**Kick-off: tethered soft crawler for the locomotion group**

The locomotion group studies how a flexible body can gallop, and needs its own robots to run, film and wear out. We are to design a small tethered soft robotic crawler: a legged machine that travels by bending its body. They will build 10 a year, for their own experiments.

What they need:

- **Speed:** 50 mm/s on average in a straight run, at one stride a second, on a smooth varnished wood floor indoors. It carries no payload.
- **Size:** standing, without its lead, it must fit a storage slot 230 mm long, 90 mm wide and 120 mm high.
- **Mass:** 55 g at most without the lead, so that it can land on its own body without harm to the floor or itself.
- **Supply:** 6 V and 6 W at most, from a current-limited bench supply. The group's controller stays on the bench. Its outlet is three 0.64 mm square pins at 2.54 mm pitch: ground, 6 V and a pulse signal at 50 Hz.
- **Duty:** sessions of 20 minutes, about 1,200 strides, with nothing changed during a session. Parts may wear out, but a student must be able to replace them at a bench with hand tools.
- **Cost:** 60 euros of parts and material for each robot, without supply and controller. There is no money for tooling.

The group has a university workshop: a small lathe and mill, resin and filament printers, a laser cutter, a bandsaw, an electronics bench and the usual hand tools. It buys from model, fastener, plastics and electronics dealers, and can send out machining, moulding, sheet metal and water-jet work.

Please come back with a layout, the load cases, and a plain account of what will wear first.

**Design reasoning**

**One actuator, because of 55 g**

The mass limit settles the layout first. A metal-geared micro servo with its plug weighs 13.8 g. Four of them, one to a leg, come to 55 g before there is a robot. Two, one for each end of the body, would still bring this design to about 60 g. So one servo has to move everything.

It could bend a slack body to and fro like an inchworm. With 51 mm legs swinging through about 40 degrees at each end, that gives at most 2 x 51 x 0.7 = 71 mm a stride with perfect grip. Lose a third to slip and the 50 mm is gone. I prefer a body that stores energy and lets it go at once, so that the feet are thrown and not dragged.

A hair clip does this with no separate spring. I cut an open loop from flat sheet, pull its two ends together and rivet them. The loop buckles and has two stable shapes, arched and hollow. Two such loops, front and rear, share a bridge that carries the servo. Rolling the side ribbons up snaps both loops hollow; rolling them down snaps them back. Each loop takes two legs with it.

**The sheet**

The blank is 200.6 by 75 mm, inside the slot even when flat, with ribbons 15 mm wide. The rivet holes of each loop are cut 16 mm apart, and that distance is the preload.

Spring steel would tire less. For equal bending stiffness it would be 0.762 x (1.73/200)^(1/3) = 0.16 mm thick: a sharp edge to handle, and little for a screw to hold. PETG shim, 0.762 mm thick, costs little and comes off the group's laser in one cut, so a worn body is cheap to replace. The cost aim decides for PETG.

At rest each ribbon hangs 26 degrees down, and the bridge curves to a radius of 44/0.908 = 48 mm. The plain bending stress is 1,730 x 0.381/48 = 14 MPa. Twice the thickness would double that; half would leave an eighth of the stiffness to stand on and to jump with.

Corners matter more than the plain stress. The roots of the front ribbons bend to and fro at every stride, so their notches end in R2. The bridge's other corners and the window's six have R3. The window is 27 mm wide round a 12.2 mm servo, so that the sheet clears the case as it bends. That leaves one strap ahead of the case and one behind it.

**Holding a stiff servo on a bending sheet**

Screwed down hard, the servo's ears would clamp the straps flat and kink them at the screws. At each ear I put the sheet between two rubber washers 0.5 mm thick. Half a turn past snug is 0.2 mm, which squeezes each by a fifth, and a lock nut keeps that setting. The ear then stands 0.4 mm off the sheet, which rises about 0.3 mm at the ear's edges in the hollow state. The window's ends locate the case with 0.15 mm of play each.

**From horn to ribbon**

Cords from the horn could only pull, and snapping the loops back needs a push. So each side has a rigid link between two ball rod ends. One lies on a crank screw 8 mm from the servo's axis; the other stands on the ribbon as a post, with its ball 15.2 mm above the sheet's underside. At rest the cranks are 34 degrees from crosswise. A gait of 110 degrees carries each crank ball 8 x (cos 34 + cos 36) = 13.1 mm across the body, which rolls the ribbon by about 40 degrees. The servo turns 600 degrees a second, so the sweep takes 0.18 s of the half second available.

I estimate 6 N in each link at the return snap, to be measured. Two links on 8 mm cranks then need at most 2 x 6 x 8 = 96 N mm. The servo stalls at 245 and is rated at 80. The peak is brief, and I estimate 50 r.m.s. over a stride; the motor's heat over 20 minutes is still to be measured. At stall each link would carry 245/(2 x 8) = 15 N with the crank square to it. At the gait's hollow end the lever is only about 3.6 mm, and a stall there would put 34 N on each link.

The weakest metal section is the M2 stud under the post, with a 12.5 mm lever and a core of about 1.5 mm. It sees 6 x 12.5/0.33 = 227 MPa in work and about 570 MPa at 15 N, which calls for a high-strength cap screw; the parts list names no strength class yet, and the stud's fatigue is still to be worked out. A jam at the hollow end could bend the stud or the sheet: 34 x 12.5/0.33 = 1,290 MPa is too much even for class 12.9. That stays open, and needs a shorter post or a thicker stud before release. Under the ribbon a bonded 12 mm disc of the same sheet spreads the post's moment.

The links fall 27 degrees from the cranks, so the crank balls are already tilted that far at rest. I specify rod ends that swivel 33 degrees.

A printed spline would wear or split. The horn therefore takes the servo's own moulded arm in its underside. The arm passes the torque; the printed disc keeps the crank screws upright.

**Feet that slide one way**

The legs must push the body forward on varnish. Each foot has a round plastic lip and, behind it, a 2 mm silicone strip. As the loop flips, the leg's tilt decides which of the two touches. I reckon on friction of about 0.2 for the lip and 0.9 for the silicone, to be checked on the group's floor.

The crank screws reach 33.6 mm above the underside of the bridge's crest, which leaves 86 mm of the height limit below it. Legs of 51 mm put the crest at about 70 mm. They are printed in PLA, hollow to save mass, with each root cut to the ribbon's twist so that the sole lies level. That makes four different legs, which costs nothing extra on a printer at ten robots a year and would need four moulds otherwise. One self-tapping M2 screw holds each; a printed pip in a second hole keeps its toe of 20 degrees.

**The lead**

The servo's own three-core lead and plug fit the controller's pins, so there is no board to add and no soldering on the robot. The lead is short, so a run takes a standard servo extension lead to the bench. The middle of the lead leaves 2.5 mm above the base of the case, because the robot lands on that base. It dips under the rear strap and rises slack through the rear loop, which nudges it at each snap.

**Building and mending**

The order is: rivet the loops; add legs with their pads; bond the backing discs and fit the posts; put the ear screws with their washers in the sheet; pass the lead through the window and lower the servo after it; fit the lock nuts. The horn is made up on the bench with its arm and crank screws, then goes on the spline. The links come last and are set alike, 28.2 mm from ball to ball. For service, everything comes off with two hex keys, a screwdriver and fine pliers except the rivets and the backing discs, which are renewed with the sheet, and the pads, which are glued to their legs.

**Check against the targets**

- **Size:** met. About 193 by 75 by 103 mm standing, for a slot of 230 by 90 by 120; the link rods are the widest point and the crank screws the highest.
- **Mass:** met. My budget is 41 g; adding up the pieces as drawn gives nearer 46 g. Both are under 55 g.
- **Speed:** to be tested. I expect about 65 mm a stride on average, with wide scatter from stride to stride.
- **Supply:** voltage and plug met; the 6 W is to be tested. I expect about 1 A at stall on 6 V, which is the whole 6 W and leaves no margin, so the supply's limit is set to 1 A.
- **1,200 strides:** to be tested, and the main doubt. I estimate stress swings of up to 27 MPa each way at the front notches, above the 10 to 15 MPa that PETG is usually trusted with for long life. The sheet will also creep and lose preload. It will wear first, but whether it lasts a session is unresolved: the notches need a larger radius or the ribbons wider roots, and the loss of preload must be calculated. Look for crazing at the notches and ear holes.
- **Hand-tool repair:** met, with new rivets, a hand setter to close them, and new backing discs for each new sheet.
- **Cost:** not costed; the parts list must be priced against the 60 euros. The hobby servo with its own arm and lead, the single flat cut and the printed parts serve it, and nothing needs a mould. A cutting die for the pads would be tooling, for which there is no money. The pads have four straight sides, so they are cut with a knife along a steel rule instead.

Landing without harm is missed so far: the landing loads are not worked out. The servo case takes a knock in each stride, on four screw heads that stand 0.25 mm below its base; a cover to keep them off the varnish isn't in the model yet. The front feet may touch each other in flight, so their gap through the snap must be checked and the soles narrowed if it closes. Landings are still untried: before release, this load case must be worked out from filmed hops and tried on a varnished board, for harm to robot and floor. The model does not yet include the landing load case.

design.py (build123d, millimetres) builds the pieces and their assembly, and ends with product, the parts list, where each made piece names the folder of its shop programs. Its other words: bodies: what moves as one, the first standing still; joins: how the copies of a body hold; joints: a tree, each at 0 in the pose drawn; flexible: thin and springy; loops: pins that close a linkage; couples: gears, screws, belts and cables; cables: drawn only; order: each copy with the way it comes from, and how far; show: about six seconds of the product at work; limbs: a latch, tab or flap that bends as part of its piece; yearly: how many are made in a year; spec: the ratings, loads, sizes and flows of such a product; drives: what moves each axis; balances: it walks, flies, swims or balances.

FILE: design.py
"""Hair-clip crawler, tethered: one sprung sheet, one servo, two ball links and four legs. The front is at +x, the left at +y."""

import math
from collections import namedtuple
from functools import cache

from build123d import *


FRONT, REAR, LEFT, RIGHT = 1, -1, 1, -1
ENDS, SIDES = (FRONT, REAR), (RIGHT, LEFT)
CORNERS = [(end, side) for end in ENDS for side in SIDES]

# M2 fasteners: ISO 4762 and button heads; ISO 4032, ISO 4035 and ISO 10511 nuts; ISO 7089 and ISO 7092 washers
THREAD = 2
PITCH = 0.4
CLEARANCE_HOLE = 2.2  # ISO 273 fine
LEAD_IN = 0.3  # chamfer at the mouth of a printed hole
HEAD_D = 3.8
HEAD_H = 2
KEY_AF = 1.5
KEY_DEPTH = 1.1
BUTTON_D = 3.5
BUTTON_H = 1.3
BUTTON_KEY = (1.3, 0.8)  # across flats, deep
NUT_AF = 4
NUT_CORNERS = 4.7
NUT_CHAMFER = 0.4
NUT_H = 1.6
THIN_NUT_H = 1
LOCK_NUT_H = 2.2
WASHER_D = 5  # under the posts' nuts
EAR_WASHER_D = 4.5  # it backs the lower rubber washer
WASHER_H = 0.3
LEG_SCREW = 6
POST_SCREW = 8
CRANK_SCREW = 20
EAR_SCREWS = {REAR: 10, FRONT: 8}
HORN_SCREW = 4  # comes with the servo
PAN_D = 3.6
PAN_H = 1.2

# At each ear the sheet lies between two rubber washers. They let it curve through the bolt, ease the rim of its hole,
# and hold the ear's edges clear of it: in the hollow state it rises 0.3 there
RUBBER_H = 0.5
STAND_OFF = 0.4  # a rubber washer, squeezed by a fifth

# Servo, MG90S size, from the underside of its ears
SERVO_LENGTH = 22.8
SERVO_WIDTH = 12.2
SERVO_AXIS = 6.1  # from the case's rear end
SERVO_UP = 6.8
SERVO_DOWN = 15.9
SERVO_R = 0.8
SERVO_BASE_R = 0.7
SERVO_SEAMS = (-11.5, 3.5)
SEAM = 0.25
EARS = 32.3
EAR_THICK = 2.5
EAR_PITCH = 27.8
EAR_SLIT = 1.1
TOWER_D = 11.6
TOWER_H = 4
GEAR_COVER_D = 5.6
GEAR_COVER_X = 6.6
CASE_SCREW_D = 2.2
CASE_SCREW_INSET = 1.9
SPLINE_D = 4.8  # micro servo spline, 21 teeth
SPLINE_TEETH = 21
SPLINE_DEPTH = 0.25
SPLINE_H = 2
JOURNAL_D = 6
JOURNAL_H = 0.2  # above the gear cover
JOURNAL_SUNK = 4
JOURNAL_PLAY = 0.06
OUTPUT_THREAD = 5
CORE_D = 1.2
LEAD_Z = -13.4  # the lead stays above the case's base, on which the robot lands
LEAD_PORT = (2, 4, 1.6)  # deep, wide, high; the case grips the lead behind it
SERVO_STALL = 0.245  # N m
SERVO_RATED = 0.08  # N m, a third of stall
SERVO_X = SERVO_LENGTH / 2 - SERVO_AXIS
EAR_X = {end: SERVO_X + end * EAR_PITCH / 2 for end in (REAR, FRONT)}
TOWER_Z = SERVO_UP + TOWER_H

# The servo's own moulded double arm, with its socket for the 21-tooth micro servo spline. It lies in the horn's underside
ARM_HUB_D = 7.2
ARM_HUB_H = 1.4  # under the arms
ARM_THICK = 1.4
ARM_ROOT = 6  # wide, at the axis
ARM_TIP = 4.8  # wide; each arm runs on past its crank screw and ends in the horn's rim
HORN_Z = TOWER_Z + JOURNAL_H + ARM_HUB_H

# Servo plug, JR pattern: three contacts at 2.54 mm, keyed by two chamfers
PLUG = (14, 7.9, 2.7)
PLUG_PITCH = 2.54
PLUG_KEY = 0.7
PLUG_CRIMP = 1.6  # room for a core
PLUG_MOUTH = 0.9  # for a 0.64 mm square pin
PLUG_DEPTH = 6
PLUG_LATCH = (2, 1.4, 0.6)  # a window over each contact's barb: long, wide, deep
PLUG_LATCH_X = 6

# Chassis, as cut flat
SHEET = 0.762  # 0.030 inch shim, for the robot's stiffness and its jump; half of this folds up under the robot's weight
LENGTH = 200.6
WIDTH = 75
RIBBON = 15
LOCK = 16  # the two rivet holes of a loop are cut this far apart
RIVET_HOLE = 4
BRIDGE_REAR = 15.8
BRIDGE_FRONT = 27.5
BRIDGE_NOSE = 11  # half the bridge's front edge
BRIDGE_R = 3  # also at all six corners of the window
NOTCH_R = 2  # the front ribbons bend to and fro at their roots, where a pointed notch would start a crack
WINDOW_WIDTH = 27
WINDOW_CHAMFER = 7
WINDOW_PLAY = 0.15  # the window's ends locate the servo
POST_Y = 26
BACKING_D = 12  # a disc of the same sheet, bonded under each post; it spreads the post's moment
INNER_Y = WIDTH / 2 - RIBBON
LEG_X = LENGTH / 2 - 1.5 * RIBBON
LEG_Y = (WIDTH - RIBBON) / 2
RIVET_X = LEG_X + RIBBON

# Chassis, as its rivets and links hold it. Every curve is elastic: set free, the sheet lies flat.
# It bends and twists evenly, by about 1.2 % of strain (2 % in the notches, for the moment of the snap); the curves are gathered into zones with flats between them
ROLL = 26  # each side ribbon falls outward by this angle
ROLL_Y = 22  # where the bridge's curve ends
ARM_BENDS = [(27, -20, 8, 11.5), (41, -34, 9, 5), (56, -42, 9, 3)]  # x, skew, width, angle
CORNER_BENDS = [(26, 3.5, 3.2), (55, 7.6, 8.5), (84, 5, 9.4)]  # degrees round the corner, angle of the upper tip, of the lower tip
CORNER_BEND_WIDTH = 3
LAP = 2 * SHEET + 0.03  # the rivet's grip

# Two-part cap rivet, 7 mm
CAP_D = 7
CAP_H = 1
CAP_RIM = 0.3
SOCKET_D = 3.6
STEM_D = 3
STEM_TIGHT = 0.04  # setting the rivet swells its stem in the socket

# Legs
LEG_LENGTH = 51
LEG_THICK = 6
LEG_ROOT = 12
LEG_SOLE = 24
LEG_FLARE = 2.5  # the outer edge runs out by this much, which keeps left and right feet apart
LEG_R = 2
LEG_CANT = 11  # the root is cut to the ribbon's twist, so that the sole lies level
LEG_RAKE = 2
LEG_TOE = 20  # outer edges turned toward mid-body
PILOT = 1.7
PILOT_DEPTH = 7
PIP_D = 2  # it enters a second hole in the sheet, and so sets and keeps the leg's toe
PIP_H = 0.7
PIP_Y = 4  # outward from the screw
PIP_CHAMFER = 0.15
LEG_SKIN = 0.6  # three layers on each broad face
LEG_WALL = 1.1  # two beads at each edge, in the rib and over the foot
ROOT_SOLID = 8.5  # round the screw
FOOT_H = 5
LIP = 2.4
LIP_LENGTH = 23.5
LIP_R = 1
PAD = 2

# Horn
HORN_D = 21
HORN_THICK = 2.6
HORN_BEVEL = (2.5, 0.8)  # wide, high; the links' shanks slope down across this edge
HUB_D = 8
HUB_H = 3.2
HUB_BORE = 4.2  # the horn screw's head passes through it, and clamps the servo arm on the end of the spline
ARM_PLAY = 0.1  # round the servo arm in its pocket
NUT_SEAT = (4.2, 0.4)  # a slot that holds each crank nut by its flats: wide, deep
CRANK_R = 8
CRANK_ANGLE = 34  # from crosswise

# M2 rod ends and link rod
EYE_D = 6.8
EYE_W = 2.8
RACE_W = 2.1
RACE_MOUTH = (4.7, 6.2)
BALL_D = 5
BALL_W = 6
BALL_NECK = 2.6
SHANK_D = 3.5
SHANK_L = 12.5  # from the ball's centre
BALL_PLAY = 0.04
NECK_D = 1.9
NECK_L = 4.8
SHANK_THREAD = 7
ROD_LENGTH = 29  # home in its eye, it stands two full threads past its lock nut
ROD_CHAMFER = 0.25

# The lead's way from the servo, up through the rear loop, to its plug: x and z from the crest of the bridge
LEAD_WAY = [(-SERVO_AXIS, SHEET + STAND_OFF + LEAD_Z), (-13, -13.8), (-20, -11.5), (-27, -8), (-36, -5), (-46, 0), (-58, 7), (-73, 16), (-83, 26), (-91, 33), (-103, 36), (-118, 39), (-130, 44), (-142, 53), (-154, 62), (-161, 68)]

# Motion, in degrees from the arched stance, and the lines about which the sheet bends
HORN_RANGE = [-60, 120]  # the cranks push furthest at their dead centre, -34; past 120 each link would near the other's eye
GAIT = [0, 110]  # the controller's two angles; the sheet rests hollow at 40 degrees of ribbon. It is parked arched at 30 of the horn, with no load in the links
BALL_TILT = 33  # a crank's ball tilts 28 degrees at most in the gait, and under 33 at dead centre; its neck meets the race at 34
RIBBON_RANGE = [-6, 52]  # the links, as set, give up to 42
LOOP_RANGE = [-20, 52]
RIBBON_ROOT = 12
RIBBON_SPAN = {FRONT: 38, REAR: -28}  # the loops take over beyond these, where they rise as much as the ribbons do
LOOP_ROOT = {FRONT: 22, REAR: -12}
LOOP_ROOT_Z = -3

Bend = namedtuple("Bend", "x y heading width angle")  # middle of a curved zone on the flat, the way across it, its width, and how far it turns down
BRIDGE_BEND = Bend(0, 0, 90, 2 * ROLL_Y, 2 * ROLL)
ON_BASE = (Align.CENTER, Align.CENTER, Align.MIN)
HANGING = (Align.CENTER, Align.CENTER, Align.MAX)
ALONG_X = (Align.MIN, Align.CENTER, Align.CENTER)
FLIP = Rot(180, 0, 0)


def arm_bends(end, side):
    """The curved zones of one arm, from the bridge to the rivet. The right tips lie on top."""
    rows = [(x, LEG_Y, skew, width, angle) for x, skew, width, angle in ARM_BENDS]
    for round_by, upper, lower in CORNER_BENDS:
        at = Vector(LEG_X, LEG_Y - RIBBON) + Vector(0, RIBBON).rotate(Axis.Z, -round_by)
        rows.append((at.X, at.Y, -round_by, CORNER_BEND_WIDTH, upper if side == RIGHT else lower))
    return [Bend(end * x, side * y, side * (skew if end == FRONT else 180 - skew), width, angle) for x, y, skew, width, angle in rows]


def bend_radius(bend):
    """Radius of the sheet's middle layer."""
    return bend.width / math.radians(bend.angle)


def bend_start(bend):
    return Pos(bend.x, bend.y) * Rot(0, 0, bend.heading) * Pos(-bend.width / 2, 0)


def bend_turn(bend, angle):
    centre = Pos(0, 0, SHEET / 2 - bend_radius(bend))
    return centre * Rot(0, angle, 0) * centre.inverse()


def past(side, bends=()):
    """Where the flat of one side ribbon lies beyond the bridge and these bends."""
    place = Location()
    for bend in [Bend(0, side * ROLL_Y / 2, side * 90, ROLL_Y, ROLL), *bends]:
        place = place * bend_start(bend) * bend_turn(bend, bend.angle) * Pos(-bend.width, 0) * bend_start(bend).inverse()
    return place


def band(bend, start=0, width=LENGTH):
    """A strip of the flat that runs along a bend."""
    return bend_start(bend) * Pos(start + width / 2, 0) * Face.make_rect(width, 2 * LENGTH)


def level(face):
    """A patch of the flat that stays flat."""
    return Solid.extrude(face, (0, 0, SHEET))


def curved(face, bend):
    """A patch of the flat, laid round its bend."""
    radius = bend_radius(bend)
    under = radius - SHEET / 2
    rim = [edge.positions([k / 10 for k in range(11)]) for edge in (bend_start(bend).inverse() * face).edges()]
    plan = [Edge.make_spline([(under * math.sin((p.X - bend.width / 2) / radius), p.Y, -RIBBON) for p in points]) for points in rim]
    outline, *holes = Wire.combine(plan, 1e-5).sort_by(SortBy.LENGTH, reverse=True)
    axis = Axis((0, 0, -under), (0, 1, 0))
    drum = Face.revolve(Edge.make_line((0, -LENGTH), (0, LENGTH)).rotate(axis, -bend.angle), 2 * bend.angle, axis)
    skin = (drum & Solid.extrude(Face(outline, holes), (0, 0, 2 * RIBBON))).face()
    return bend_start(bend) * bend_turn(bend, bend.angle / 2) * Solid.thicken(skin, SHEET, (0, 0, 1))


def leg_on_blank(end, side):
    return Pos(end * LEG_X, side * LEG_Y) * Rot(0, 0, end * side * LEG_TOE)


@cache
def chassis_blank():
    """The sheet as it is cut: two open loops and the bridge between them."""
    shoulder = BRIDGE_FRONT - (INNER_Y - BRIDGE_NOSE)
    with BuildSketch() as window:
        with Locations((SERVO_X, 0)):
            Rectangle(SERVO_LENGTH + 2 * WINDOW_PLAY, WINDOW_WIDTH)
        chamfer(window.vertices().group_by(Axis.X)[-1], WINDOW_CHAMFER)
        fillet(window.vertices(), BRIDGE_R)
    with BuildSketch() as blank:
        RectangleRounded(LENGTH, WIDTH, 1.5 * RIBBON)
        RectangleRounded(LENGTH - 2 * RIBBON, 2 * INNER_Y, RIBBON / 2, mode=Mode.SUBTRACT)
        Rectangle(LENGTH, LOCK, mode=Mode.SUBTRACT)
        with GridLocations(2 * RIVET_X, LOCK, 2, 2):
            Circle(RIBBON / 2)
            Circle(RIVET_HOLE / 2, mode=Mode.SUBTRACT)
        Polygon((-BRIDGE_REAR, -INNER_Y), (shoulder, -INNER_Y), (BRIDGE_FRONT, -BRIDGE_NOSE), (BRIDGE_FRONT, BRIDGE_NOSE), (shoulder, INNER_Y), (-BRIDGE_REAR, INNER_Y), align=None)
        fillet([v for v in blank.vertices() if math.isclose(v.X, -BRIDGE_REAR) or math.isclose(v.X, BRIDGE_FRONT)], BRIDGE_R)
        fillet([v for v in blank.vertices() if math.isclose(v.X, shoulder)], NOTCH_R)
        add(window.sketch, mode=Mode.SUBTRACT)
        for end, side in CORNERS:  # each leg's screw and pip
            with Locations(leg_on_blank(end, side)), Locations((0, 0), (0, side * PIP_Y)):
                Circle(CLEARANCE_HOLE / 2, mode=Mode.SUBTRACT)
        with Locations((0, POST_Y), (0, -POST_Y), *[(x, 0) for x in EAR_X.values()]):
            Circle(CLEARANCE_HOLE / 2, mode=Mode.SUBTRACT)
    return blank.face()


def chassis_panels():
    """The blank, patch by patch, each where the sprung sheet has it."""
    middle = Face.make_rect(LEG_X, BRIDGE_BEND.width)
    panels = [past(RIGHT) * curved((chassis_blank() & middle).face(), BRIDGE_BEND)]
    for side, ribbon in zip((RIGHT, LEFT), (chassis_blank() - middle).faces().sort_by(Axis.Y)):
        for end in (FRONT, REAR):
            bends = arm_bends(end, side)
            arm, ribbon = ribbon & band(bends[0]), ribbon - band(bends[0])
            for done, bend in enumerate(bends):
                panels.append(past(side, bends[:done]) * curved((arm & band(bend, 0, bend.width)).face(), bend))
                flat = arm & band(bend, bend.width)
                if bend != bends[-1]:
                    arm, flat = flat & band(bends[done + 1]), flat - band(bends[done + 1])
                panels.append(past(side, bends[: done + 1]) * level(flat.face()))
        panels.append(past(side) * level(ribbon.face()))
    return panels


def make_chassis():
    """Origin: on the servo's axis, under the crest of the bridge."""
    panels = chassis_panels()
    with BuildPart() as chassis:
        add(panels)
    return chassis.part


def blade_width(z):
    return LEG_ROOT + (LEG_SOLE - LEG_ROOT) * -z / LEG_LENGTH


def blade_edge(z):
    """The outer edge, from the screw's axis."""
    return LEG_ROOT / 2 + LEG_FLARE * -z / LEG_LENGTH


def pad_x(end):
    """The pad's rear face. Lip and pad lie flush with the leg's outer face, and every pad looks to the rear."""
    return LEG_THICK / 2 - LIP - PAD if end == FRONT else -LEG_THICK / 2


def leg_lean(end, side):
    """How the blade stands to its root face."""
    return Rot(side * LEG_CANT, 0, 0) * Rot(0, -end * LEG_RAKE, 0)


def make_leg(end, side):
    """A hollow blade with a straight outer edge. Origin: the screw, in the root face."""
    lip_x = pad_x(end) + PAD + LIP / 2
    root = Plane(leg_lean(end, side).inverse())
    with BuildPart() as leg:
        for z in (LEG_ROOT / 2, -LEG_LENGTH):
            with BuildSketch(Plane.XY.offset(z)):
                with Locations((0, side * (blade_edge(z) - blade_width(z) / 2))):
                    RectangleRounded(LEG_THICK, blade_width(z), LEG_R)
        loft()
        split(bisect_by=root, keep=Keep.BOTTOM)
        for beside in (-1, 1):  # two cells with a rib between them
            for z in (-ROOT_SOLID, FOOT_H + LEG_WALL - LEG_LENGTH):
                cell = (blade_width(z) - 3 * LEG_WALL) / 2
                with BuildSketch(Plane.XY.offset(z)) as section:
                    with Locations((0, side * (blade_edge(z) - blade_width(z) / 2) + beside * (cell + LEG_WALL) / 2)):
                        Rectangle(LEG_THICK - 2 * LEG_SKIN, cell)
                    chamfer(section.vertices(), LEG_R / 2)
            loft(mode=Mode.SUBTRACT)
        with BuildSketch(Plane.XY.offset(-LEG_LENGTH)):  # the foot is thinned to its lip
            Rectangle(2 * LEG_THICK, 2 * LEG_SOLE)
            with Locations((lip_x, side * blade_edge(-LEG_LENGTH))):
                Rectangle(LIP, 2 * LIP_LENGTH, mode=Mode.SUBTRACT)
        extrude(amount=FOOT_H, mode=Mode.SUBTRACT)
        with BuildSketch(Plane.XZ):  # the lip slides on a round edge
            with Locations((lip_x, -LEG_LENGTH)):
                Rectangle(LEG_THICK, 2 * LIP_R)
                RectangleRounded(LIP, FOOT_H, LIP_R, align=(Align.CENTER, Align.MIN), mode=Mode.SUBTRACT)
        extrude(amount=LEG_SOLE, both=True, mode=Mode.SUBTRACT)
        with Locations(root):
            CounterSinkHole(PILOT / 2, PILOT / 2 + LEAD_IN, PILOT_DEPTH, 90)
            with Locations((0, side * PIP_Y)):
                Cylinder(PIP_D / 2, PIP_H, align=ON_BASE)
        chamfer(leg.faces().filter_by(root).sort_by(root.location.z_axis)[-1].edges(), PIP_CHAMFER)
    return leg.part


def make_pad():
    """A silicone strip, as cut. Origin: the outer corner of the sole; it runs along x and rises along y."""
    with BuildPart() as pad:
        with BuildSketch():
            Polygon((0, 0), (LEG_SOLE - LEG_R, 0), (blade_width(FOOT_H - LEG_LENGTH) - LEG_R, FOOT_H), (0, FOOT_H), align=None)
        extrude(amount=PAD / 2, both=True)
    return pad.part


def spline_points():
    """Tips and roots of the output's teeth."""
    return [tuple(Vector(SPLINE_D / 2 - SPLINE_DEPTH * (k % 2), 0).rotate(Axis.Z, k * 180 / SPLINE_TEETH))[:2] for k in range(2 * SPLINE_TEETH)]


def arm_outline(play=0):
    """The servo arm's hub and its two arms, which run along y to the horn's rim."""
    root, tip, reach = ARM_ROOT / 2 + play, ARM_TIP / 2 + play, HORN_D / 2
    with BuildSketch() as outline:
        Polygon((root, 0), (tip, reach), (-tip, reach), (-root, 0), (-tip, -reach), (tip, -reach), align=None)
        Circle(ARM_HUB_D / 2 + play)
    return outline.sketch


def make_servo_arm():
    """As fitted: snipped flush with the horn's rim, and its inner holes opened for the crank screws. Origin: the middle of the arms' underside."""
    with BuildPart() as arm:
        extrude(arm_outline(), amount=ARM_THICK)
        Cylinder(HORN_D / 2, ARM_THICK, align=ON_BASE, mode=Mode.INTERSECT)
        Cylinder(ARM_HUB_D / 2, ARM_HUB_H, align=HANGING)
        with BuildSketch(Plane.XY.offset(-ARM_HUB_H)):
            Polygon(*spline_points(), align=None)
        extrude(amount=SPLINE_H, mode=Mode.SUBTRACT)
        with Locations((0, 0), (0, CRANK_R), (0, -CRANK_R)):
            Hole(CLEARANCE_HOLE / 2)
    return arm.part


def make_horn():
    """A crank disc, keyed on the servo arm and bolted to it by the crank screws. The arm takes their torque, and the disc keeps them upright.
    Origin: the middle of its underside."""
    with BuildPart() as horn:
        Cylinder(HORN_D / 2, HORN_THICK, align=ON_BASE)
        top = horn.faces().sort_by(Axis.Z)[-1]
        chamfer(top.edges(), *HORN_BEVEL, reference=top)
        with Locations((0, CRANK_R), (0, -CRANK_R)):  # each crank nut keeps a full seat in the bevel
            Cylinder(NUT_AF / 2, HORN_THICK - NUT_SEAT[1], align=ON_BASE)
        extrude(arm_outline(ARM_PLAY), amount=ARM_THICK, mode=Mode.SUBTRACT)
        chamfer(horn.edges().group_by(Axis.Z)[0], LEAD_IN)
        with BuildSketch(Plane.XY.offset(HORN_THICK)):  # seats of the crank nuts, open to the rim
            with PolarLocations(CRANK_R - NUT_CORNERS / 2 - LEAD_IN, 2, 90):
                Rectangle(CRANK_R, NUT_SEAT[0], align=(Align.MIN, Align.CENTER))
        extrude(amount=-NUT_SEAT[1], mode=Mode.SUBTRACT)
        with Locations((0, 0, HUB_H)):
            Cylinder(HUB_D / 2, HUB_H - HORN_THICK, align=HANGING)
            Hole(HUB_BORE / 2)
        with Locations((0, CRANK_R), (0, -CRANK_R)):
            Hole(CLEARANCE_HOLE / 2)
    return horn.part


def make_backing_washer():
    with BuildPart() as backing:
        Cylinder(BACKING_D / 2, SHEET, align=ON_BASE)
        Hole(CLEARANCE_HOLE / 2)
    return backing.part


def make_link_rod():
    """Threaded M2 all along. Origin: the end that goes into the rod end."""
    with BuildPart() as rod:
        Cylinder(THREAD / 2, ROD_LENGTH, align=ON_BASE)
        chamfer(rod.edges().filter_by(GeomType.CIRCLE), ROD_CHAMFER)
    return rod.part


def make_servo_case():
    with BuildPart() as case:
        with BuildSketch(Plane.XY.offset(-SERVO_DOWN)):
            with Locations((SERVO_X, 0)):
                RectangleRounded(SERVO_LENGTH, SERVO_WIDTH, SERVO_R)
        extrude(amount=SERVO_DOWN + SERVO_UP)
        fillet(case.edges().group_by(Axis.Z)[0], SERVO_BASE_R)
        with BuildSketch(*[Plane.XY.offset(z) for z in SERVO_SEAMS]):  # between bottom cap, middle case and gear cover
            with Locations((SERVO_X, 0)):
                Rectangle(SERVO_LENGTH, SERVO_WIDTH)
                RectangleRounded(SERVO_LENGTH - 2 * SEAM, SERVO_WIDTH - 2 * SEAM, SERVO_R, mode=Mode.SUBTRACT)
        extrude(amount=SEAM, mode=Mode.SUBTRACT)
        with BuildSketch():  # ears
            with Locations((SERVO_X, 0)):
                RectangleRounded(EARS, SERVO_WIDTH, SERVO_R)
            for end, x in EAR_X.items():
                with Locations((x, 0)):
                    Circle(CLEARANCE_HOLE / 2, mode=Mode.SUBTRACT)
                with Locations((x + end * EAR_THICK / 2, 0)):
                    Rectangle(EAR_THICK, EAR_SLIT, mode=Mode.SUBTRACT)
        extrude(amount=EAR_THICK)
        with BuildSketch(Plane.XY.offset(SERVO_UP)):  # covers of the output gear and the gear before it
            Circle(TOWER_D / 2)
            with Locations((GEAR_COVER_X, 0)):
                Circle(GEAR_COVER_D / 2)
        extrude(amount=TOWER_H)
        with Locations((0, 0, TOWER_Z)):
            Hole((JOURNAL_D + JOURNAL_PLAY) / 2, JOURNAL_SUNK)
        with Locations((-SERVO_AXIS, 0, LEAD_Z)):  # where the lead comes out
            Box(*LEAD_PORT, align=ALONG_X, mode=Mode.SUBTRACT)
        with BuildSketch(Plane.XY.offset(-SERVO_DOWN)):  # heads of the four case screws
            with Locations((SERVO_X, 0)), GridLocations(SERVO_LENGTH - 2 * CASE_SCREW_INSET, SERVO_WIDTH - 2 * CASE_SCREW_INSET, 2, 2):
                Circle(CASE_SCREW_D / 2)
                Rectangle(CASE_SCREW_D / 2, SEAM, mode=Mode.SUBTRACT)
                Rectangle(SEAM, CASE_SCREW_D / 2, mode=Mode.SUBTRACT)
        extrude(amount=-SEAM)
    return case.part


def make_servo_output():
    """Origin: the foot of the spline."""
    with BuildPart() as output:
        Cylinder(JOURNAL_D / 2, JOURNAL_H + JOURNAL_SUNK, align=HANGING)
        with BuildSketch():
            Polygon(*spline_points(), align=None)
        extrude(amount=SPLINE_H)
        with Locations((0, 0, SPLINE_H)):
            Hole(THREAD / 2, OUTPUT_THREAD)
    return output.part


def make_plug():
    """Origin: where the lead goes in; the contacts open toward +x."""
    with BuildPart() as plug:
        Box(*PLUG, align=ALONG_X)
        chamfer(plug.edges().filter_by(Axis.X).group_by(Axis.Z)[-1], PLUG_KEY)
        with GridLocations(0, PLUG_PITCH, 1, 3):
            Box(PLUG_CRIMP, PLUG_CRIMP, PLUG_CRIMP, align=ALONG_X, mode=Mode.SUBTRACT)
            with Locations((PLUG[0] - PLUG_DEPTH, 0)):
                Box(PLUG_DEPTH, PLUG_MOUTH, PLUG_MOUTH, align=ALONG_X, mode=Mode.SUBTRACT)
            with Locations((PLUG_LATCH_X, 0, -PLUG[2] / 2)):
                Box(*PLUG_LATCH, align=ON_BASE, mode=Mode.SUBTRACT)
    return plug.part


def make_rod_end():
    """Origin: the ball's centre; the bore runs along z and the shank along +x."""
    with BuildPart() as body:
        Sphere(EYE_D / 2)
        Box(EYE_D, EYE_D, EYE_W, mode=Mode.INTERSECT)
        with BuildSketch():
            Polygon((BALL_D / 2, 0), (SHANK_L - SHANK_THREAD, 0), (SHANK_L - SHANK_THREAD, THREAD / 2), (SHANK_L, THREAD / 2), (SHANK_L, SHANK_D / 2 - ROD_CHAMFER), (SHANK_L - ROD_CHAMFER, SHANK_D / 2), (NECK_L, SHANK_D / 2), (BALL_D / 2, NECK_D / 2), align=None)
        revolve(axis=Axis.X)
        with Locations(Pos(0, 0, RACE_W / 2), Rot(180, 0, 0) * Pos(0, 0, RACE_W / 2)):  # the race lies below the eye's faces
            Cone(RACE_MOUTH[0] / 2, RACE_MOUTH[1] / 2, EYE_W - RACE_W, align=ON_BASE, mode=Mode.SUBTRACT)
        Sphere((BALL_D + BALL_PLAY) / 2, mode=Mode.SUBTRACT)
    return body.part


def make_ball():
    with BuildPart() as ball:
        Sphere(BALL_D / 2)
        Cylinder(BALL_NECK / 2, BALL_W)
        Hole((THREAD + BALL_PLAY) / 2)
    return ball.part


def rivet_head():
    """Half the section of a cap rivet's domed head."""
    with BuildSketch(Plane.XZ) as head:
        with BuildLine():
            Polyline((0, CAP_H), (0, 0), (CAP_D / 2, 0), (CAP_D / 2, CAP_RIM))
            TangentArc((0, CAP_H), (CAP_D / 2, CAP_RIM), tangent=(1, 0))
        make_face()
    return head.sketch


def make_rivet_cap():
    with BuildPart() as cap:
        revolve(rivet_head(), Axis.Z)
        Cylinder(SOCKET_D / 2, LAP, align=HANGING)
        with Locations((0, 0, -LAP)):
            Cylinder(STEM_D / 2, LAP + CAP_H / 2, align=ON_BASE, mode=Mode.SUBTRACT)
    return cap.part


def make_rivet_stem():
    with BuildPart() as stem:
        revolve(rivet_head(), Axis.Z)
        Cylinder((STEM_D + STEM_TIGHT) / 2, LAP + CAP_H / 2, align=HANGING)
    return stem.part


def make_cap_screw(length):
    with BuildPart() as screw:
        Cylinder(HEAD_D / 2, HEAD_H, align=ON_BASE)
        Cylinder(THREAD / 2, length, align=HANGING)
        chamfer(screw.edges().group_by(Axis.Z)[0] + screw.edges().group_by(Axis.Z)[-1], PITCH / 2)
        with BuildSketch(Plane.XY.offset(HEAD_H)):
            RegularPolygon(KEY_AF / 2, 6, major_radius=False)
        extrude(amount=-KEY_DEPTH, mode=Mode.SUBTRACT)
    return screw.part


def make_button_screw(length):
    with BuildPart() as screw:
        Cylinder(BUTTON_D / 2, BUTTON_H, align=ON_BASE)
        fillet(screw.edges().group_by(Axis.Z)[-1], BUTTON_KEY[1])
        Cylinder(THREAD / 2, length, align=HANGING)
        chamfer(screw.edges().group_by(Axis.Z)[0], PITCH / 2)
        with BuildSketch(Plane.XY.offset(BUTTON_H)):
            RegularPolygon(BUTTON_KEY[0] / 2, 6, major_radius=False)
        extrude(amount=-BUTTON_KEY[1], mode=Mode.SUBTRACT)
    return screw.part


def make_horn_screw():
    with BuildPart() as screw:
        Cylinder(PAN_D / 2, PAN_H, align=ON_BASE)
        fillet(screw.edges().group_by(Axis.Z)[-1], PAN_H / 2)
        Cylinder(THREAD / 2, HORN_SCREW, align=HANGING)
        with Locations(Pos(0, 0, PAN_H), Pos(0, 0, PAN_H) * Rot(0, 0, 90)):
            Box(THREAD, PITCH, PAN_H, mode=Mode.SUBTRACT)
    return screw.part


def make_nut(height, collar=0):
    with BuildPart() as nut:
        Cylinder(NUT_CORNERS / 2, height, align=ON_BASE)
        chamfer(nut.edges().filter_by(GeomType.CIRCLE), NUT_CHAMFER)
        with BuildSketch():
            RegularPolygon(NUT_AF / 2, 6, major_radius=False)
        extrude(amount=height, mode=Mode.INTERSECT)
        if collar:
            Cylinder(HEAD_D / 2, height + collar, align=ON_BASE)
            fillet(nut.edges().group_by(Axis.Z)[-1], collar / 2)
        Hole(THREAD / 2)
    return nut.part


def make_washer(outside):
    with BuildPart() as washer:
        Cylinder(outside / 2, WASHER_H, align=ON_BASE)
        Hole(CLEARANCE_HOLE / 2)
    return washer.part


def make_rubber_washer():
    """Before it is squeezed. Its bore grips the screw."""
    with BuildPart() as washer:
        Cylinder(EAR_WASHER_D / 2, RUBBER_H, align=ON_BASE)
        Hole(THREAD / 2)
    return washer.part


# Places, from the crest of the bridge


def leg_seat(end, side):
    return past(side, arm_bends(end, side)[: len(ARM_BENDS)]) * leg_on_blank(end, side)


def leg_place(end, side):
    return leg_seat(end, side) * leg_lean(end, side)


def pad_place(end, side):
    return leg_place(end, side) * Plane((pad_x(end) + PAD / 2, side * (blade_edge(-LEG_LENGTH) - LEG_R / 2), -LEG_LENGTH), (0, -side, 0), (-side, 0, 0)).location


def rivet_seat(end):
    return past(RIGHT, arm_bends(end, RIGHT)) * Pos(end * RIVET_X, RIGHT * LOCK / 2, SHEET)


def post_seat(side):
    return past(side) * Pos(0, side * POST_Y)


SERVO_AT = Pos(0, 0, SHEET + STAND_OFF)
HORN_AT = SERVO_AT * Pos(0, 0, HORN_Z) * Rot(0, 0, -CRANK_ANGLE)


def ear_seat(end):
    """The face of the steel washer, under the crest. The curved sheet squeezes the lower rubber washer most at its rim."""
    return Pos(EAR_X[end], 0, -STAND_OFF - (EAR_WASHER_D / 2) ** 2 / (2 * bend_radius(BRIDGE_BEND))) * FLIP


def crank_seat(side):
    return HORN_AT * Pos(0, side * CRANK_R)


def crank_nut(side):
    return crank_seat(side) * Pos(0, 0, HORN_THICK - NUT_SEAT[1]) * Rot(0, 0, 90)


def crank_ball(side):
    return crank_nut(side) * Pos(0, 0, THIN_NUT_H + BALL_W / 2)


def post_eye(side):
    """The post stands on its nut, with its eye facing across the body."""
    return post_seat(side) * Plane((0, 0, SHEET + WASHER_H + NUT_H + SHANK_L), (0, 0, -1), (0, side, 0)).location


def link_axis(side):
    """At the crank's ball, with z along the link."""
    along = post_eye(side).position - crank_ball(side).position
    return Plane(crank_ball(side).position, along.cross(Vector(0, 0, 1)), along).location


LINK = (post_eye(RIGHT).position - crank_ball(RIGHT).position).length


def sole_corners(side):
    """The ends of the pad's edge that a rear foot stands on. The front feet stand on their lips, and grip only once the loops are out."""
    return [(pad_place(REAR, side) * Pos(along, 0, face * PAD / 2)).position for along in (0, LEG_SOLE - LEG_R) for face in (-1, 1)]


CREST = Pos(0, 0, -min(point.Z for side in SIDES for point in sole_corners(side)))


def lead_heading(k):
    before, after = LEAD_WAY[max(k - 1, 0)], LEAD_WAY[min(k + 1, len(LEAD_WAY) - 1)]
    return Vector(after[0] - before[0], 0, after[1] - before[1]).normalized()

PLUG_AT = Plane((LEAD_WAY[-1][0], 0, LEAD_WAY[-1][1]), lead_heading(len(LEAD_WAY) - 1), Vector(0, 1, 0).cross(lead_heading(len(LEAD_WAY) - 1))).location


if __name__ == "__main__":
    chassis, pad, rod, rod_end, ball = make_chassis(), make_pad(), make_link_rod(), make_rod_end(), make_ball()
    legs = {corner: make_leg(*corner) for corner in CORNERS}
    nut, thin_nut, lock_nut = make_nut(NUT_H), make_nut(THIN_NUT_H), make_nut(NUT_H, LOCK_NUT_H - NUT_H)
    washer, ear_washer, backing = make_washer(WASHER_D), make_washer(EAR_WASHER_D), make_backing_washer()
    rivet_cap, rivet_stem, rubber_washer = make_rivet_cap(), make_rivet_stem(), make_rubber_washer()
    leg_screw, post_screw, crank_screw = make_cap_screw(LEG_SCREW), make_cap_screw(POST_SCREW), make_button_screw(CRANK_SCREW)
    assembly = Compound(children=[
        CREST * chassis,  # Chassis-1
        *[CREST * rivet_seat(end) * rivet_cap for end in ENDS],  # Rivet cap
        *[CREST * rivet_seat(end) * Pos(0, 0, -LAP) * FLIP * rivet_stem for end in ENDS],  # Rivet stem
        CREST * leg_place(FRONT, RIGHT) * legs[FRONT, RIGHT],  # Front right leg-1
        CREST * leg_place(FRONT, LEFT) * legs[FRONT, LEFT],  # Front left leg-1
        CREST * leg_place(REAR, RIGHT) * legs[REAR, RIGHT],  # Rear right leg-1
        CREST * leg_place(REAR, LEFT) * legs[REAR, LEFT],  # Rear left leg-1
        *[CREST * pad_place(*corner) * pad for corner in CORNERS],  # Sole pad
        *[CREST * leg_seat(*corner) * Pos(0, 0, SHEET) * leg_screw for corner in CORNERS],  # Leg screw
        CREST * SERVO_AT * make_servo_case(),  # Servo case-1
        CREST * HORN_AT * Pos(0, 0, -ARM_HUB_H) * make_servo_output(),  # Servo output-1
        *[CREST * ear_seat(end) * ear_washer for end in ENDS],  # Ear washer
        *[CREST * place * FLIP * rubber_washer for end in ENDS for place in (ear_seat(end), SERVO_AT * Pos(EAR_X[end], 0))],  # Rubber washer
        CREST * ear_seat(FRONT) * Pos(0, 0, WASHER_H) * make_cap_screw(EAR_SCREWS[FRONT]),  # Front ear screw-1
        CREST * ear_seat(REAR) * Pos(0, 0, WASHER_H) * make_cap_screw(EAR_SCREWS[REAR]),  # Rear ear screw-1
        *[CREST * SERVO_AT * Pos(EAR_X[end], 0, EAR_THICK) * lock_nut for end in ENDS],  # Ear lock nut
        CREST * PLUG_AT * make_plug(),  # Servo plug-1
        CREST * HORN_AT * make_servo_arm(),  # Servo arm-1
        CREST * HORN_AT * make_horn(),  # Horn-1
        CREST * HORN_AT * Pos(0, 0, ARM_THICK) * make_horn_screw(),  # Horn screw-1
        *[CREST * crank_seat(side) * FLIP * crank_screw for side in SIDES],  # Crank screw
        *[CREST * crank_nut(side) * thin_nut for side in SIDES],  # Crank nut
        *[CREST * crank_ball(side) * ball for side in SIDES],  # Crank ball
        *[CREST * crank_ball(side) * Pos(0, 0, BALL_W / 2) * lock_nut for side in SIDES],  # Crank lock nut
        *[CREST * link_axis(side) * Plane.ZX.location * rod_end for side in SIDES],  # Link eye
        *[CREST * link_axis(side) * Pos(0, 0, SHANK_L - SHANK_THREAD) * rod for side in SIDES],  # Link rod
        *[CREST * link_axis(side) * Pos(0, 0, LINK - BALL_W / 2) * FLIP * nut for side in SIDES],  # Link nut
        *[CREST * link_axis(side) * Pos(0, 0, LINK) * ball for side in SIDES],  # Post ball
        *[CREST * link_axis(side) * Pos(0, 0, LINK + BALL_W / 2) * lock_nut for side in SIDES],  # Link lock nut
        *[CREST * post_eye(side) * rod_end for side in SIDES],  # Post
        *[CREST * post_seat(side) * Pos(0, 0, SHEET + WASHER_H) * nut for side in SIDES],  # Post nut
        *[CREST * post_seat(side) * Pos(0, 0, SHEET) * washer for side in SIDES],  # Post washer
        *[CREST * post_seat(side) * FLIP * backing for side in SIDES],  # Backing washer
        *[CREST * post_seat(side) * Pos(0, 0, -SHEET) * FLIP * post_screw for side in SIDES],  # Post screw
    ])


def point(place):
    return [*(CREST * place).position]


def step(copies, place=Location(), way=1, travel=15):
    """A step of the assembly: the copies come in along the z of this place."""
    return {"put": copies, "from": [*(Plane(place).z_dir * way)], "travel": travel}


def thread(male, start, end, pitch=PITCH):
    return {"male": male, "d": THREAD, "pitch": pitch, "from": start, "to": end}


def numbered(names, *numbers):
    return [f"{name}-{k}" for name in names for k in numbers]


def core(finish, row):
    """One core of the flat lead. It lies beside the others, and fans out to its contact in the plug."""
    across = [row * CORE_D] * (len(LEAD_WAY) - 1) + [row * PLUG_PITCH]
    return {"d": CORE_D, "finish": finish, "through": [["frame", point(Pos(x, y, z)), [*lead_heading(k)]] for k, ((x, z), y) in enumerate(zip(LEAD_WAY, across))]}


def ribbon_limb(side):
    """The side ribbon rolls with the link, by bending the bridge."""
    name, k = SIDE_NAMES[side], SIDES.index(side) + 1
    box = [[RIBBON_SPAN[REAR], min(side * RIBBON_ROOT, side * WIDTH), -WIDTH], [RIBBON_SPAN[FRONT], max(side * RIBBON_ROOT, side * WIDTH), 0]]
    root = Pos(0, side * RIBBON_ROOT, -(RIBBON_ROOT**2) / (2 * bend_radius(BRIDGE_BEND)))
    return {"name": f"{name} ribbon", "of": "Chassis-1", "box": box, "at": point(root), "axis": [side, 0, 0], "range": RIBBON_RANGE, "with": numbered(("Post", "Post nut", "Post washer", "Backing washer", "Post screw"), k)}


def loop_limb(end):
    """The sheet beyond the servo's ear and the side ribbons is one hair clip, which snaps up or down and takes two legs with it."""
    name, k = END_NAMES[end], ENDS.index(end) + 1
    box = [[min(LOOP_ROOT[end], end * LENGTH), -WIDTH, -WIDTH], [max(LOOP_ROOT[end], end * LENGTH), WIDTH, 2 * SHEET]]
    carried = [f"{LEG_NAMES[end, side]}-1" for side in SIDES] + numbered(("Sole pad", "Leg screw"), 2 * k - 1, 2 * k) + numbered(("Rivet cap", "Rivet stem"), k)
    return {"name": f"{name} loop", "of": "Chassis-1", "box": box, "at": point(Pos(LOOP_ROOT[end], 0, LOOP_ROOT_Z)), "axis": [0, -end, 0], "range": LOOP_RANGE, "with": carried}


def foot_steps(end, side):
    name, k = LEG_NAMES[end, side], CORNERS.index((end, side)) + 1
    return [
        {"group": f"{name} with pad", "steps": [{"put": [f"{name}-1"]}, step([f"Sole pad-{k}"], leg_place(end, side) * Rot(0, -90, 0))]},
        step([f"@{name} with pad"], leg_seat(end, side), -1),
        step([f"Leg screw-{k}"], leg_seat(end, side)),
    ]


def post_steps(side):
    """The screw, with its nut tight, is a stud on the ribbon. The post is spun down on it with thread locker and jammed on the nut;
    then post, nut and screw are turned as one until the eye faces across the body."""
    k, seat = SIDES.index(side) + 1, post_seat(side)
    return [
        step([f"Backing washer-{k}"], seat, -1),
        step([f"Post screw-{k}"], seat, -1),
        step([f"Post washer-{k}"], seat),
        step([f"Post nut-{k}"], seat),
        step(numbered(("Post", "Post ball"), k), seat),
    ]


def ear_steps(end):
    """The screw comes from below with a steel and a rubber washer on it. The second rubber washer, pushed on from above, keeps it in the sheet."""
    name, k = f"{END_NAMES[end].title()} ear screw", ENDS.index(end) + 1
    return [
        {"group": f"{name} with washers", "steps": [{"put": [f"{name}-1"]}, step([f"Ear washer-{k}"]), step([f"Rubber washer-{2 * k - 1}"])]},
        step([f"@{name} with washers"], way=-1),
        step([f"Rubber washer-{2 * k}"]),
    ]


def link_steps(side):
    """One gripper holds the plain nut behind the post's ball. The rod, turned by its lock nut, goes through both and home into the eye's shank,
    with thread locker. Then the two nuts are run up to the ball, which sets the link's length."""
    k, axis = SIDES.index(side) + 1, link_axis(side)
    return [
        step(numbered(("Link eye", "Crank ball"), k), travel=CRANK_SCREW),
        step([f"Crank lock nut-{k}"]),
        {"group": f"{SIDE_NAMES[side]} rod", "steps": [{"put": [f"Link rod-{k}"]}, step([f"Link lock nut-{k}"], axis)]},
        step([f"Link nut-{k}"], axis * Rot(0, 90, 0)),
        step([f"@{SIDE_NAMES[side]} rod"], axis, travel=ROD_LENGTH),
    ]


def swing(horn, seconds):
    return {"move": {"horn": horn}, "seconds": seconds}


END_NAMES, SIDE_NAMES = {FRONT: "front", REAR: "rear"}, {RIGHT: "right", LEFT: "left"}
LEG_NAMES = {(end, side): f"{END_NAMES[end].title()} {SIDE_NAMES[side]} leg" for end, side in CORNERS}
SERVO = f"hobby servo micro 13 g, MG90S size, metal gears, 6 V, {SERVO_STALL} N m, with lead and plug"
ROD_END = f"female rod end M2, right-hand, bore 2, swivel {BALL_TILT} degrees or more each way"
RIVET = "two-part cap rivet 7 mm, nickel-plated brass"
BLACK, BRIGHT, ORANGE = "blackened steel", "zinc steel", "#f4701f plastic"
EYE = {"bought": ROD_END, "material": "aluminium 6061-T6", "finish": "chrome", "grams": 0.4, "threads": [thread(False, [SHANK_L, 0, 0], [SHANK_L - SHANK_THREAD, 0, 0])]}
EYE_BALL = {"bought": ROD_END, "material": "bearing steel", "finish": "chrome", "grams": 0.4}

product = {
    "name": "Hair-clip crawler, tethered",
    "yearly": 10,
    "pieces": {
        "Chassis": {"folder": "chassis", "material": "copolyester", "finish": ORANGE, "flexible": True},  # the grade is PETG, 1,730 MPa
        "Backing washer": {"folder": "backing_washer", "material": "copolyester", "finish": ORANGE},
        **{name: {"folder": name.lower().replace(" ", "_"), "material": "PLA", "finish": "#e3d5b8 plastic"} for name in LEG_NAMES.values()},
        "Sole pad": {"folder": "sole_pad", "material": "silicone", "finish": "#d6cbae plastic"},
        "Horn": {"folder": "horn", "material": "PLA", "finish": "#8f9398 plastic"},
        "Link rod": {"folder": "link_rod", "material": "stainless steel 304", "finish": "stainless steel", "threads": [thread(True, [0, 0, 0], [0, 0, ROD_LENGTH])]},
        "Servo case": {"bought": SERVO, "material": "pa6, glass-filled", "finish": "black plastic", "grams": 12.7},
        "Servo output": {"bought": SERVO, "material": "brass", "finish": "brass", "grams": 0.7, "threads": [thread(False, [0, 0, SPLINE_H], [0, 0, SPLINE_H - OUTPUT_THREAD])]},
        "Servo plug": {"bought": "DC supply and signal plug 6 V 3 A, JR servo pattern, 3 contacts at 2.54 mm", "material": "PA6", "finish": "black plastic", "grams": 0.4},
        "Servo arm": {"bought": f"double arm for micro servo, moulded {SPLINE_TEETH}-tooth spline {SPLINE_D} mm, comes with the servo", "material": "acetal (POM)", "finish": "black plastic", "grams": 0.25},
        "Horn screw": {"bought": f"pan head screw M2x{HORN_SCREW}, yellow zinc", "material": "steel", "finish": "brass", "grams": 0.18, "threads": [thread(True, [0, 0, 0], [0, 0, -HORN_SCREW])]},
        "Link eye": EYE,
        "Post": EYE,
        "Crank ball": EYE_BALL,
        "Post ball": EYE_BALL,
        "Rivet cap": {"bought": RIVET, "material": "brass", "finish": "nickel", "grams": 0.15},
        "Rivet stem": {"bought": RIVET, "material": "brass", "finish": "nickel", "grams": 0.15},
        "Leg screw": {"bought": f"self-tapping socket cap screw M2x{LEG_SCREW}", "material": "steel", "finish": BLACK, "grams": 0.27, "threads": [thread(True, [0, 0, 0], [0, 0, -LEG_SCREW], -PITCH)]},
        "Post screw": {"bought": f"ISO4762 M2x{POST_SCREW}", "finish": BLACK},
        "Crank screw": {"bought": f"button head socket screw M2x{CRANK_SCREW}, threaded to the head", "material": "steel", "finish": BLACK, "grams": 0.5, "threads": [thread(True, [0, 0, 0], [0, 0, -CRANK_SCREW])]},
        "Front ear screw": {"bought": f"ISO4762 M2x{EAR_SCREWS[FRONT]}", "finish": BLACK},
        "Rear ear screw": {"bought": f"ISO4762 M2x{EAR_SCREWS[REAR]}", "finish": BLACK},
        "Ear lock nut": {"bought": "ISO10511 M2", "finish": BLACK},
        "Post nut": {"bought": "ISO4032 M2", "finish": BLACK},
        "Post washer": {"bought": "ISO7089 M2", "finish": BLACK},
        "Ear washer": {"bought": f"small washer ISO 7092 M2, {CLEARANCE_HOLE} x {EAR_WASHER_D} x {WASHER_H}", "material": "steel", "finish": BLACK, "grams": 0.03},
        "Rubber washer": {"bought": f"flat rubber washer EPDM 70 Shore A, {THREAD} x {EAR_WASHER_D} x {RUBBER_H}", "material": "rubber EPDM", "finish": "black rubber", "grams": 0.01},
        "Crank nut": {"bought": "ISO4035 M2", "finish": BLACK},
        "Link nut": {"bought": "ISO4032 M2", "finish": BRIGHT},
        "Crank lock nut": {"bought": "ISO10511 M2", "finish": BRIGHT},
        "Link lock nut": {"bought": "ISO10511 M2", "finish": BRIGHT},
    },
    "bodies": {
        "frame": ["Chassis-1"],
        "horn": numbered(("Servo output", "Servo arm", "Horn", "Horn screw"), 1) + numbered(("Crank screw", "Crank nut", "Crank ball", "Crank lock nut"), 1, 2),
        **{f"{SIDE_NAMES[side]} link": numbered(("Link eye", "Link rod", "Link nut", "Post ball", "Link lock nut"), k) for k, side in enumerate(SIDES, 1)},
    },
    # Each pad is primed and fixed with cyanoacrylate against the lip of its foot, with the two soles level.
    # Each backing washer is bonded all over with cyanoacrylate, centred by its screw. Each rivet is pressed shut.
    "joins": [
        *[[f"Sole pad-{k}", f"{LEG_NAMES[corner]}-1", "glue"] for k, corner in enumerate(CORNERS, 1)],
        *[[f"Backing washer-{k}", "Chassis-1", "glue"] for k in (1, 2)],
        *[[f"Rivet stem-{k}", f"Rivet cap-{k}", "press"] for k in (1, 2)],
    ],
    "joints": [
        {"name": "horn", "type": "hinge", "on": "frame", "moves": "horn", "at": point(HORN_AT), "axis": [0, 0, -1], "range": HORN_RANGE},
        *[{"name": f"{name} link", "type": "ball", "on": f"{name} ribbon", "moves": f"{name} link", "at": point(post_eye(side)), "axis": [*Plane(link_axis(side)).z_dir], "range": [-BALL_TILT, BALL_TILT]} for side, name in SIDE_NAMES.items()],
    ],
    "loops": [{"between": [f"{name} link", "horn"], "type": "ball", "at": point(crank_ball(side)), "axis": [0, 0, 1]} for side, name in SIDE_NAMES.items()],
    "limbs": [*[ribbon_limb(side) for side in SIDES], *[loop_limb(end) for end in ENDS]],
    # The sheet itself joins post to rivet: 40 degrees of ribbon carry a loop from its arched to its hollow state, about as many degrees on.
    "couples": [{"follows": f"{END_NAMES[end]} loop", "drive": f"{SIDE_NAMES[side]} ribbon", "ratio": 1, "between": numbered(("Rivet cap", "Post"), k)} for k, (end, side) in enumerate(zip(ENDS, SIDES), 1)],
    "drives": [{"joint": "horn", "by": ["Servo case-1", "Servo output-1"], "rated": SERVO_RATED, "peak": SERVO_STALL, "speed": 600}],
    "balances": True,  # it gallops with all four feet off the floor, and stands at rest
    # One rail: 6 V, 1 A at stall, from a switched, current-limited bench supply off the robot. The red and brown cores take it from the plug to the servo.
    # Motor, potentiometer and H-bridge board are inside the servo. The orange core brings it pulses at 50 Hz from a controller beside the supply.
    "cables": [core("#f08a2c plastic", -1), core("#c0281e plastic", 0), core("#4a2a1c plastic", 1)],
    "order": [
        # The chassis comes flat. At each end the rivet's cap is put through the right tip, and the left tip is drawn 16 mm across, under it and onto
        # the cap's socket, while the bridge is held up so that the loop buckles into an arch. Here it stands sprung from the start
        {"put": ["Chassis-1"]},
        *[step([f"{part}-{k}"], rivet_seat(end), way) for k, end in enumerate(ENDS, 1) for part, way in (("Rivet cap", 1), ("Rivet stem", -1))],
        *[each for corner in CORNERS for each in foot_steps(*corner)],
        *[each for side in SIDES for each in post_steps(side)],
        *[each for end in ENDS for each in ear_steps(end)],
        # Plug and lead go down through the window first. The servo follows tipped 6 degrees, rear end first, until its lead is under the sheet,
        # and then comes down level over its two screws
        step(["Servo case-1", "Servo output-1"], travel=SERVO_DOWN + SERVO_UP),
        step(["Servo plug-1"]),  # on its lead, up through the rear loop
        # Each nut is held while its screw is driven half a turn past snug, which leaves 0.4 under the ear. The nut's insert keeps that setting
        *[step([f"Ear lock nut-{k}"]) for k in (1, 2)],
        {"group": "crank disc", "steps": [
            {"put": ["Horn-1"]},
            step(["Servo arm-1"], way=-1),  # the horn is the template for snipping it, and the jig for opening its two holes
            step(["Crank nut-1", "Crank nut-2"]),
            step(["Crank screw-1", "Crank screw-2"], way=-1, travel=CRANK_SCREW + BUTTON_H),
        ]},
        step(["@crank disc"]),  # with the servo held at the stance's angle, on the nearest tooth of the spline; the controller trims the rest
        step(["Horn screw-1"], travel=CRANK_SCREW),
        *[each for side in SIDES for each in link_steps(side)],
    ],
    "show": 6 * [swing(GAIT[1], 0.25), swing(GAIT[1], 0.25), swing(GAIT[0], 0.25), swing(GAIT[0], 0.25)],
    # No payload is rated. Snapping back takes 6 N in each link: 190 N mm at the two ribbons together. The horn then gives up to 90 N mm
    # for a twentieth of a second, a third of stall; over a stride it gives 50 (r.m.s.), against the 80 that it is rated for.
    "spec": {
        "grams": 41,
        "volts": 6,
        "watts": 6,
        "work": [{"drive": "horn", "by": "motor", "out": "right ribbon", "travel": 45, "newtons": 190, "rated": 1000 * SERVO_RATED}],
        "loads": [{"joint": "horn", "newton_metres": SERVO_STALL}],
    },
}
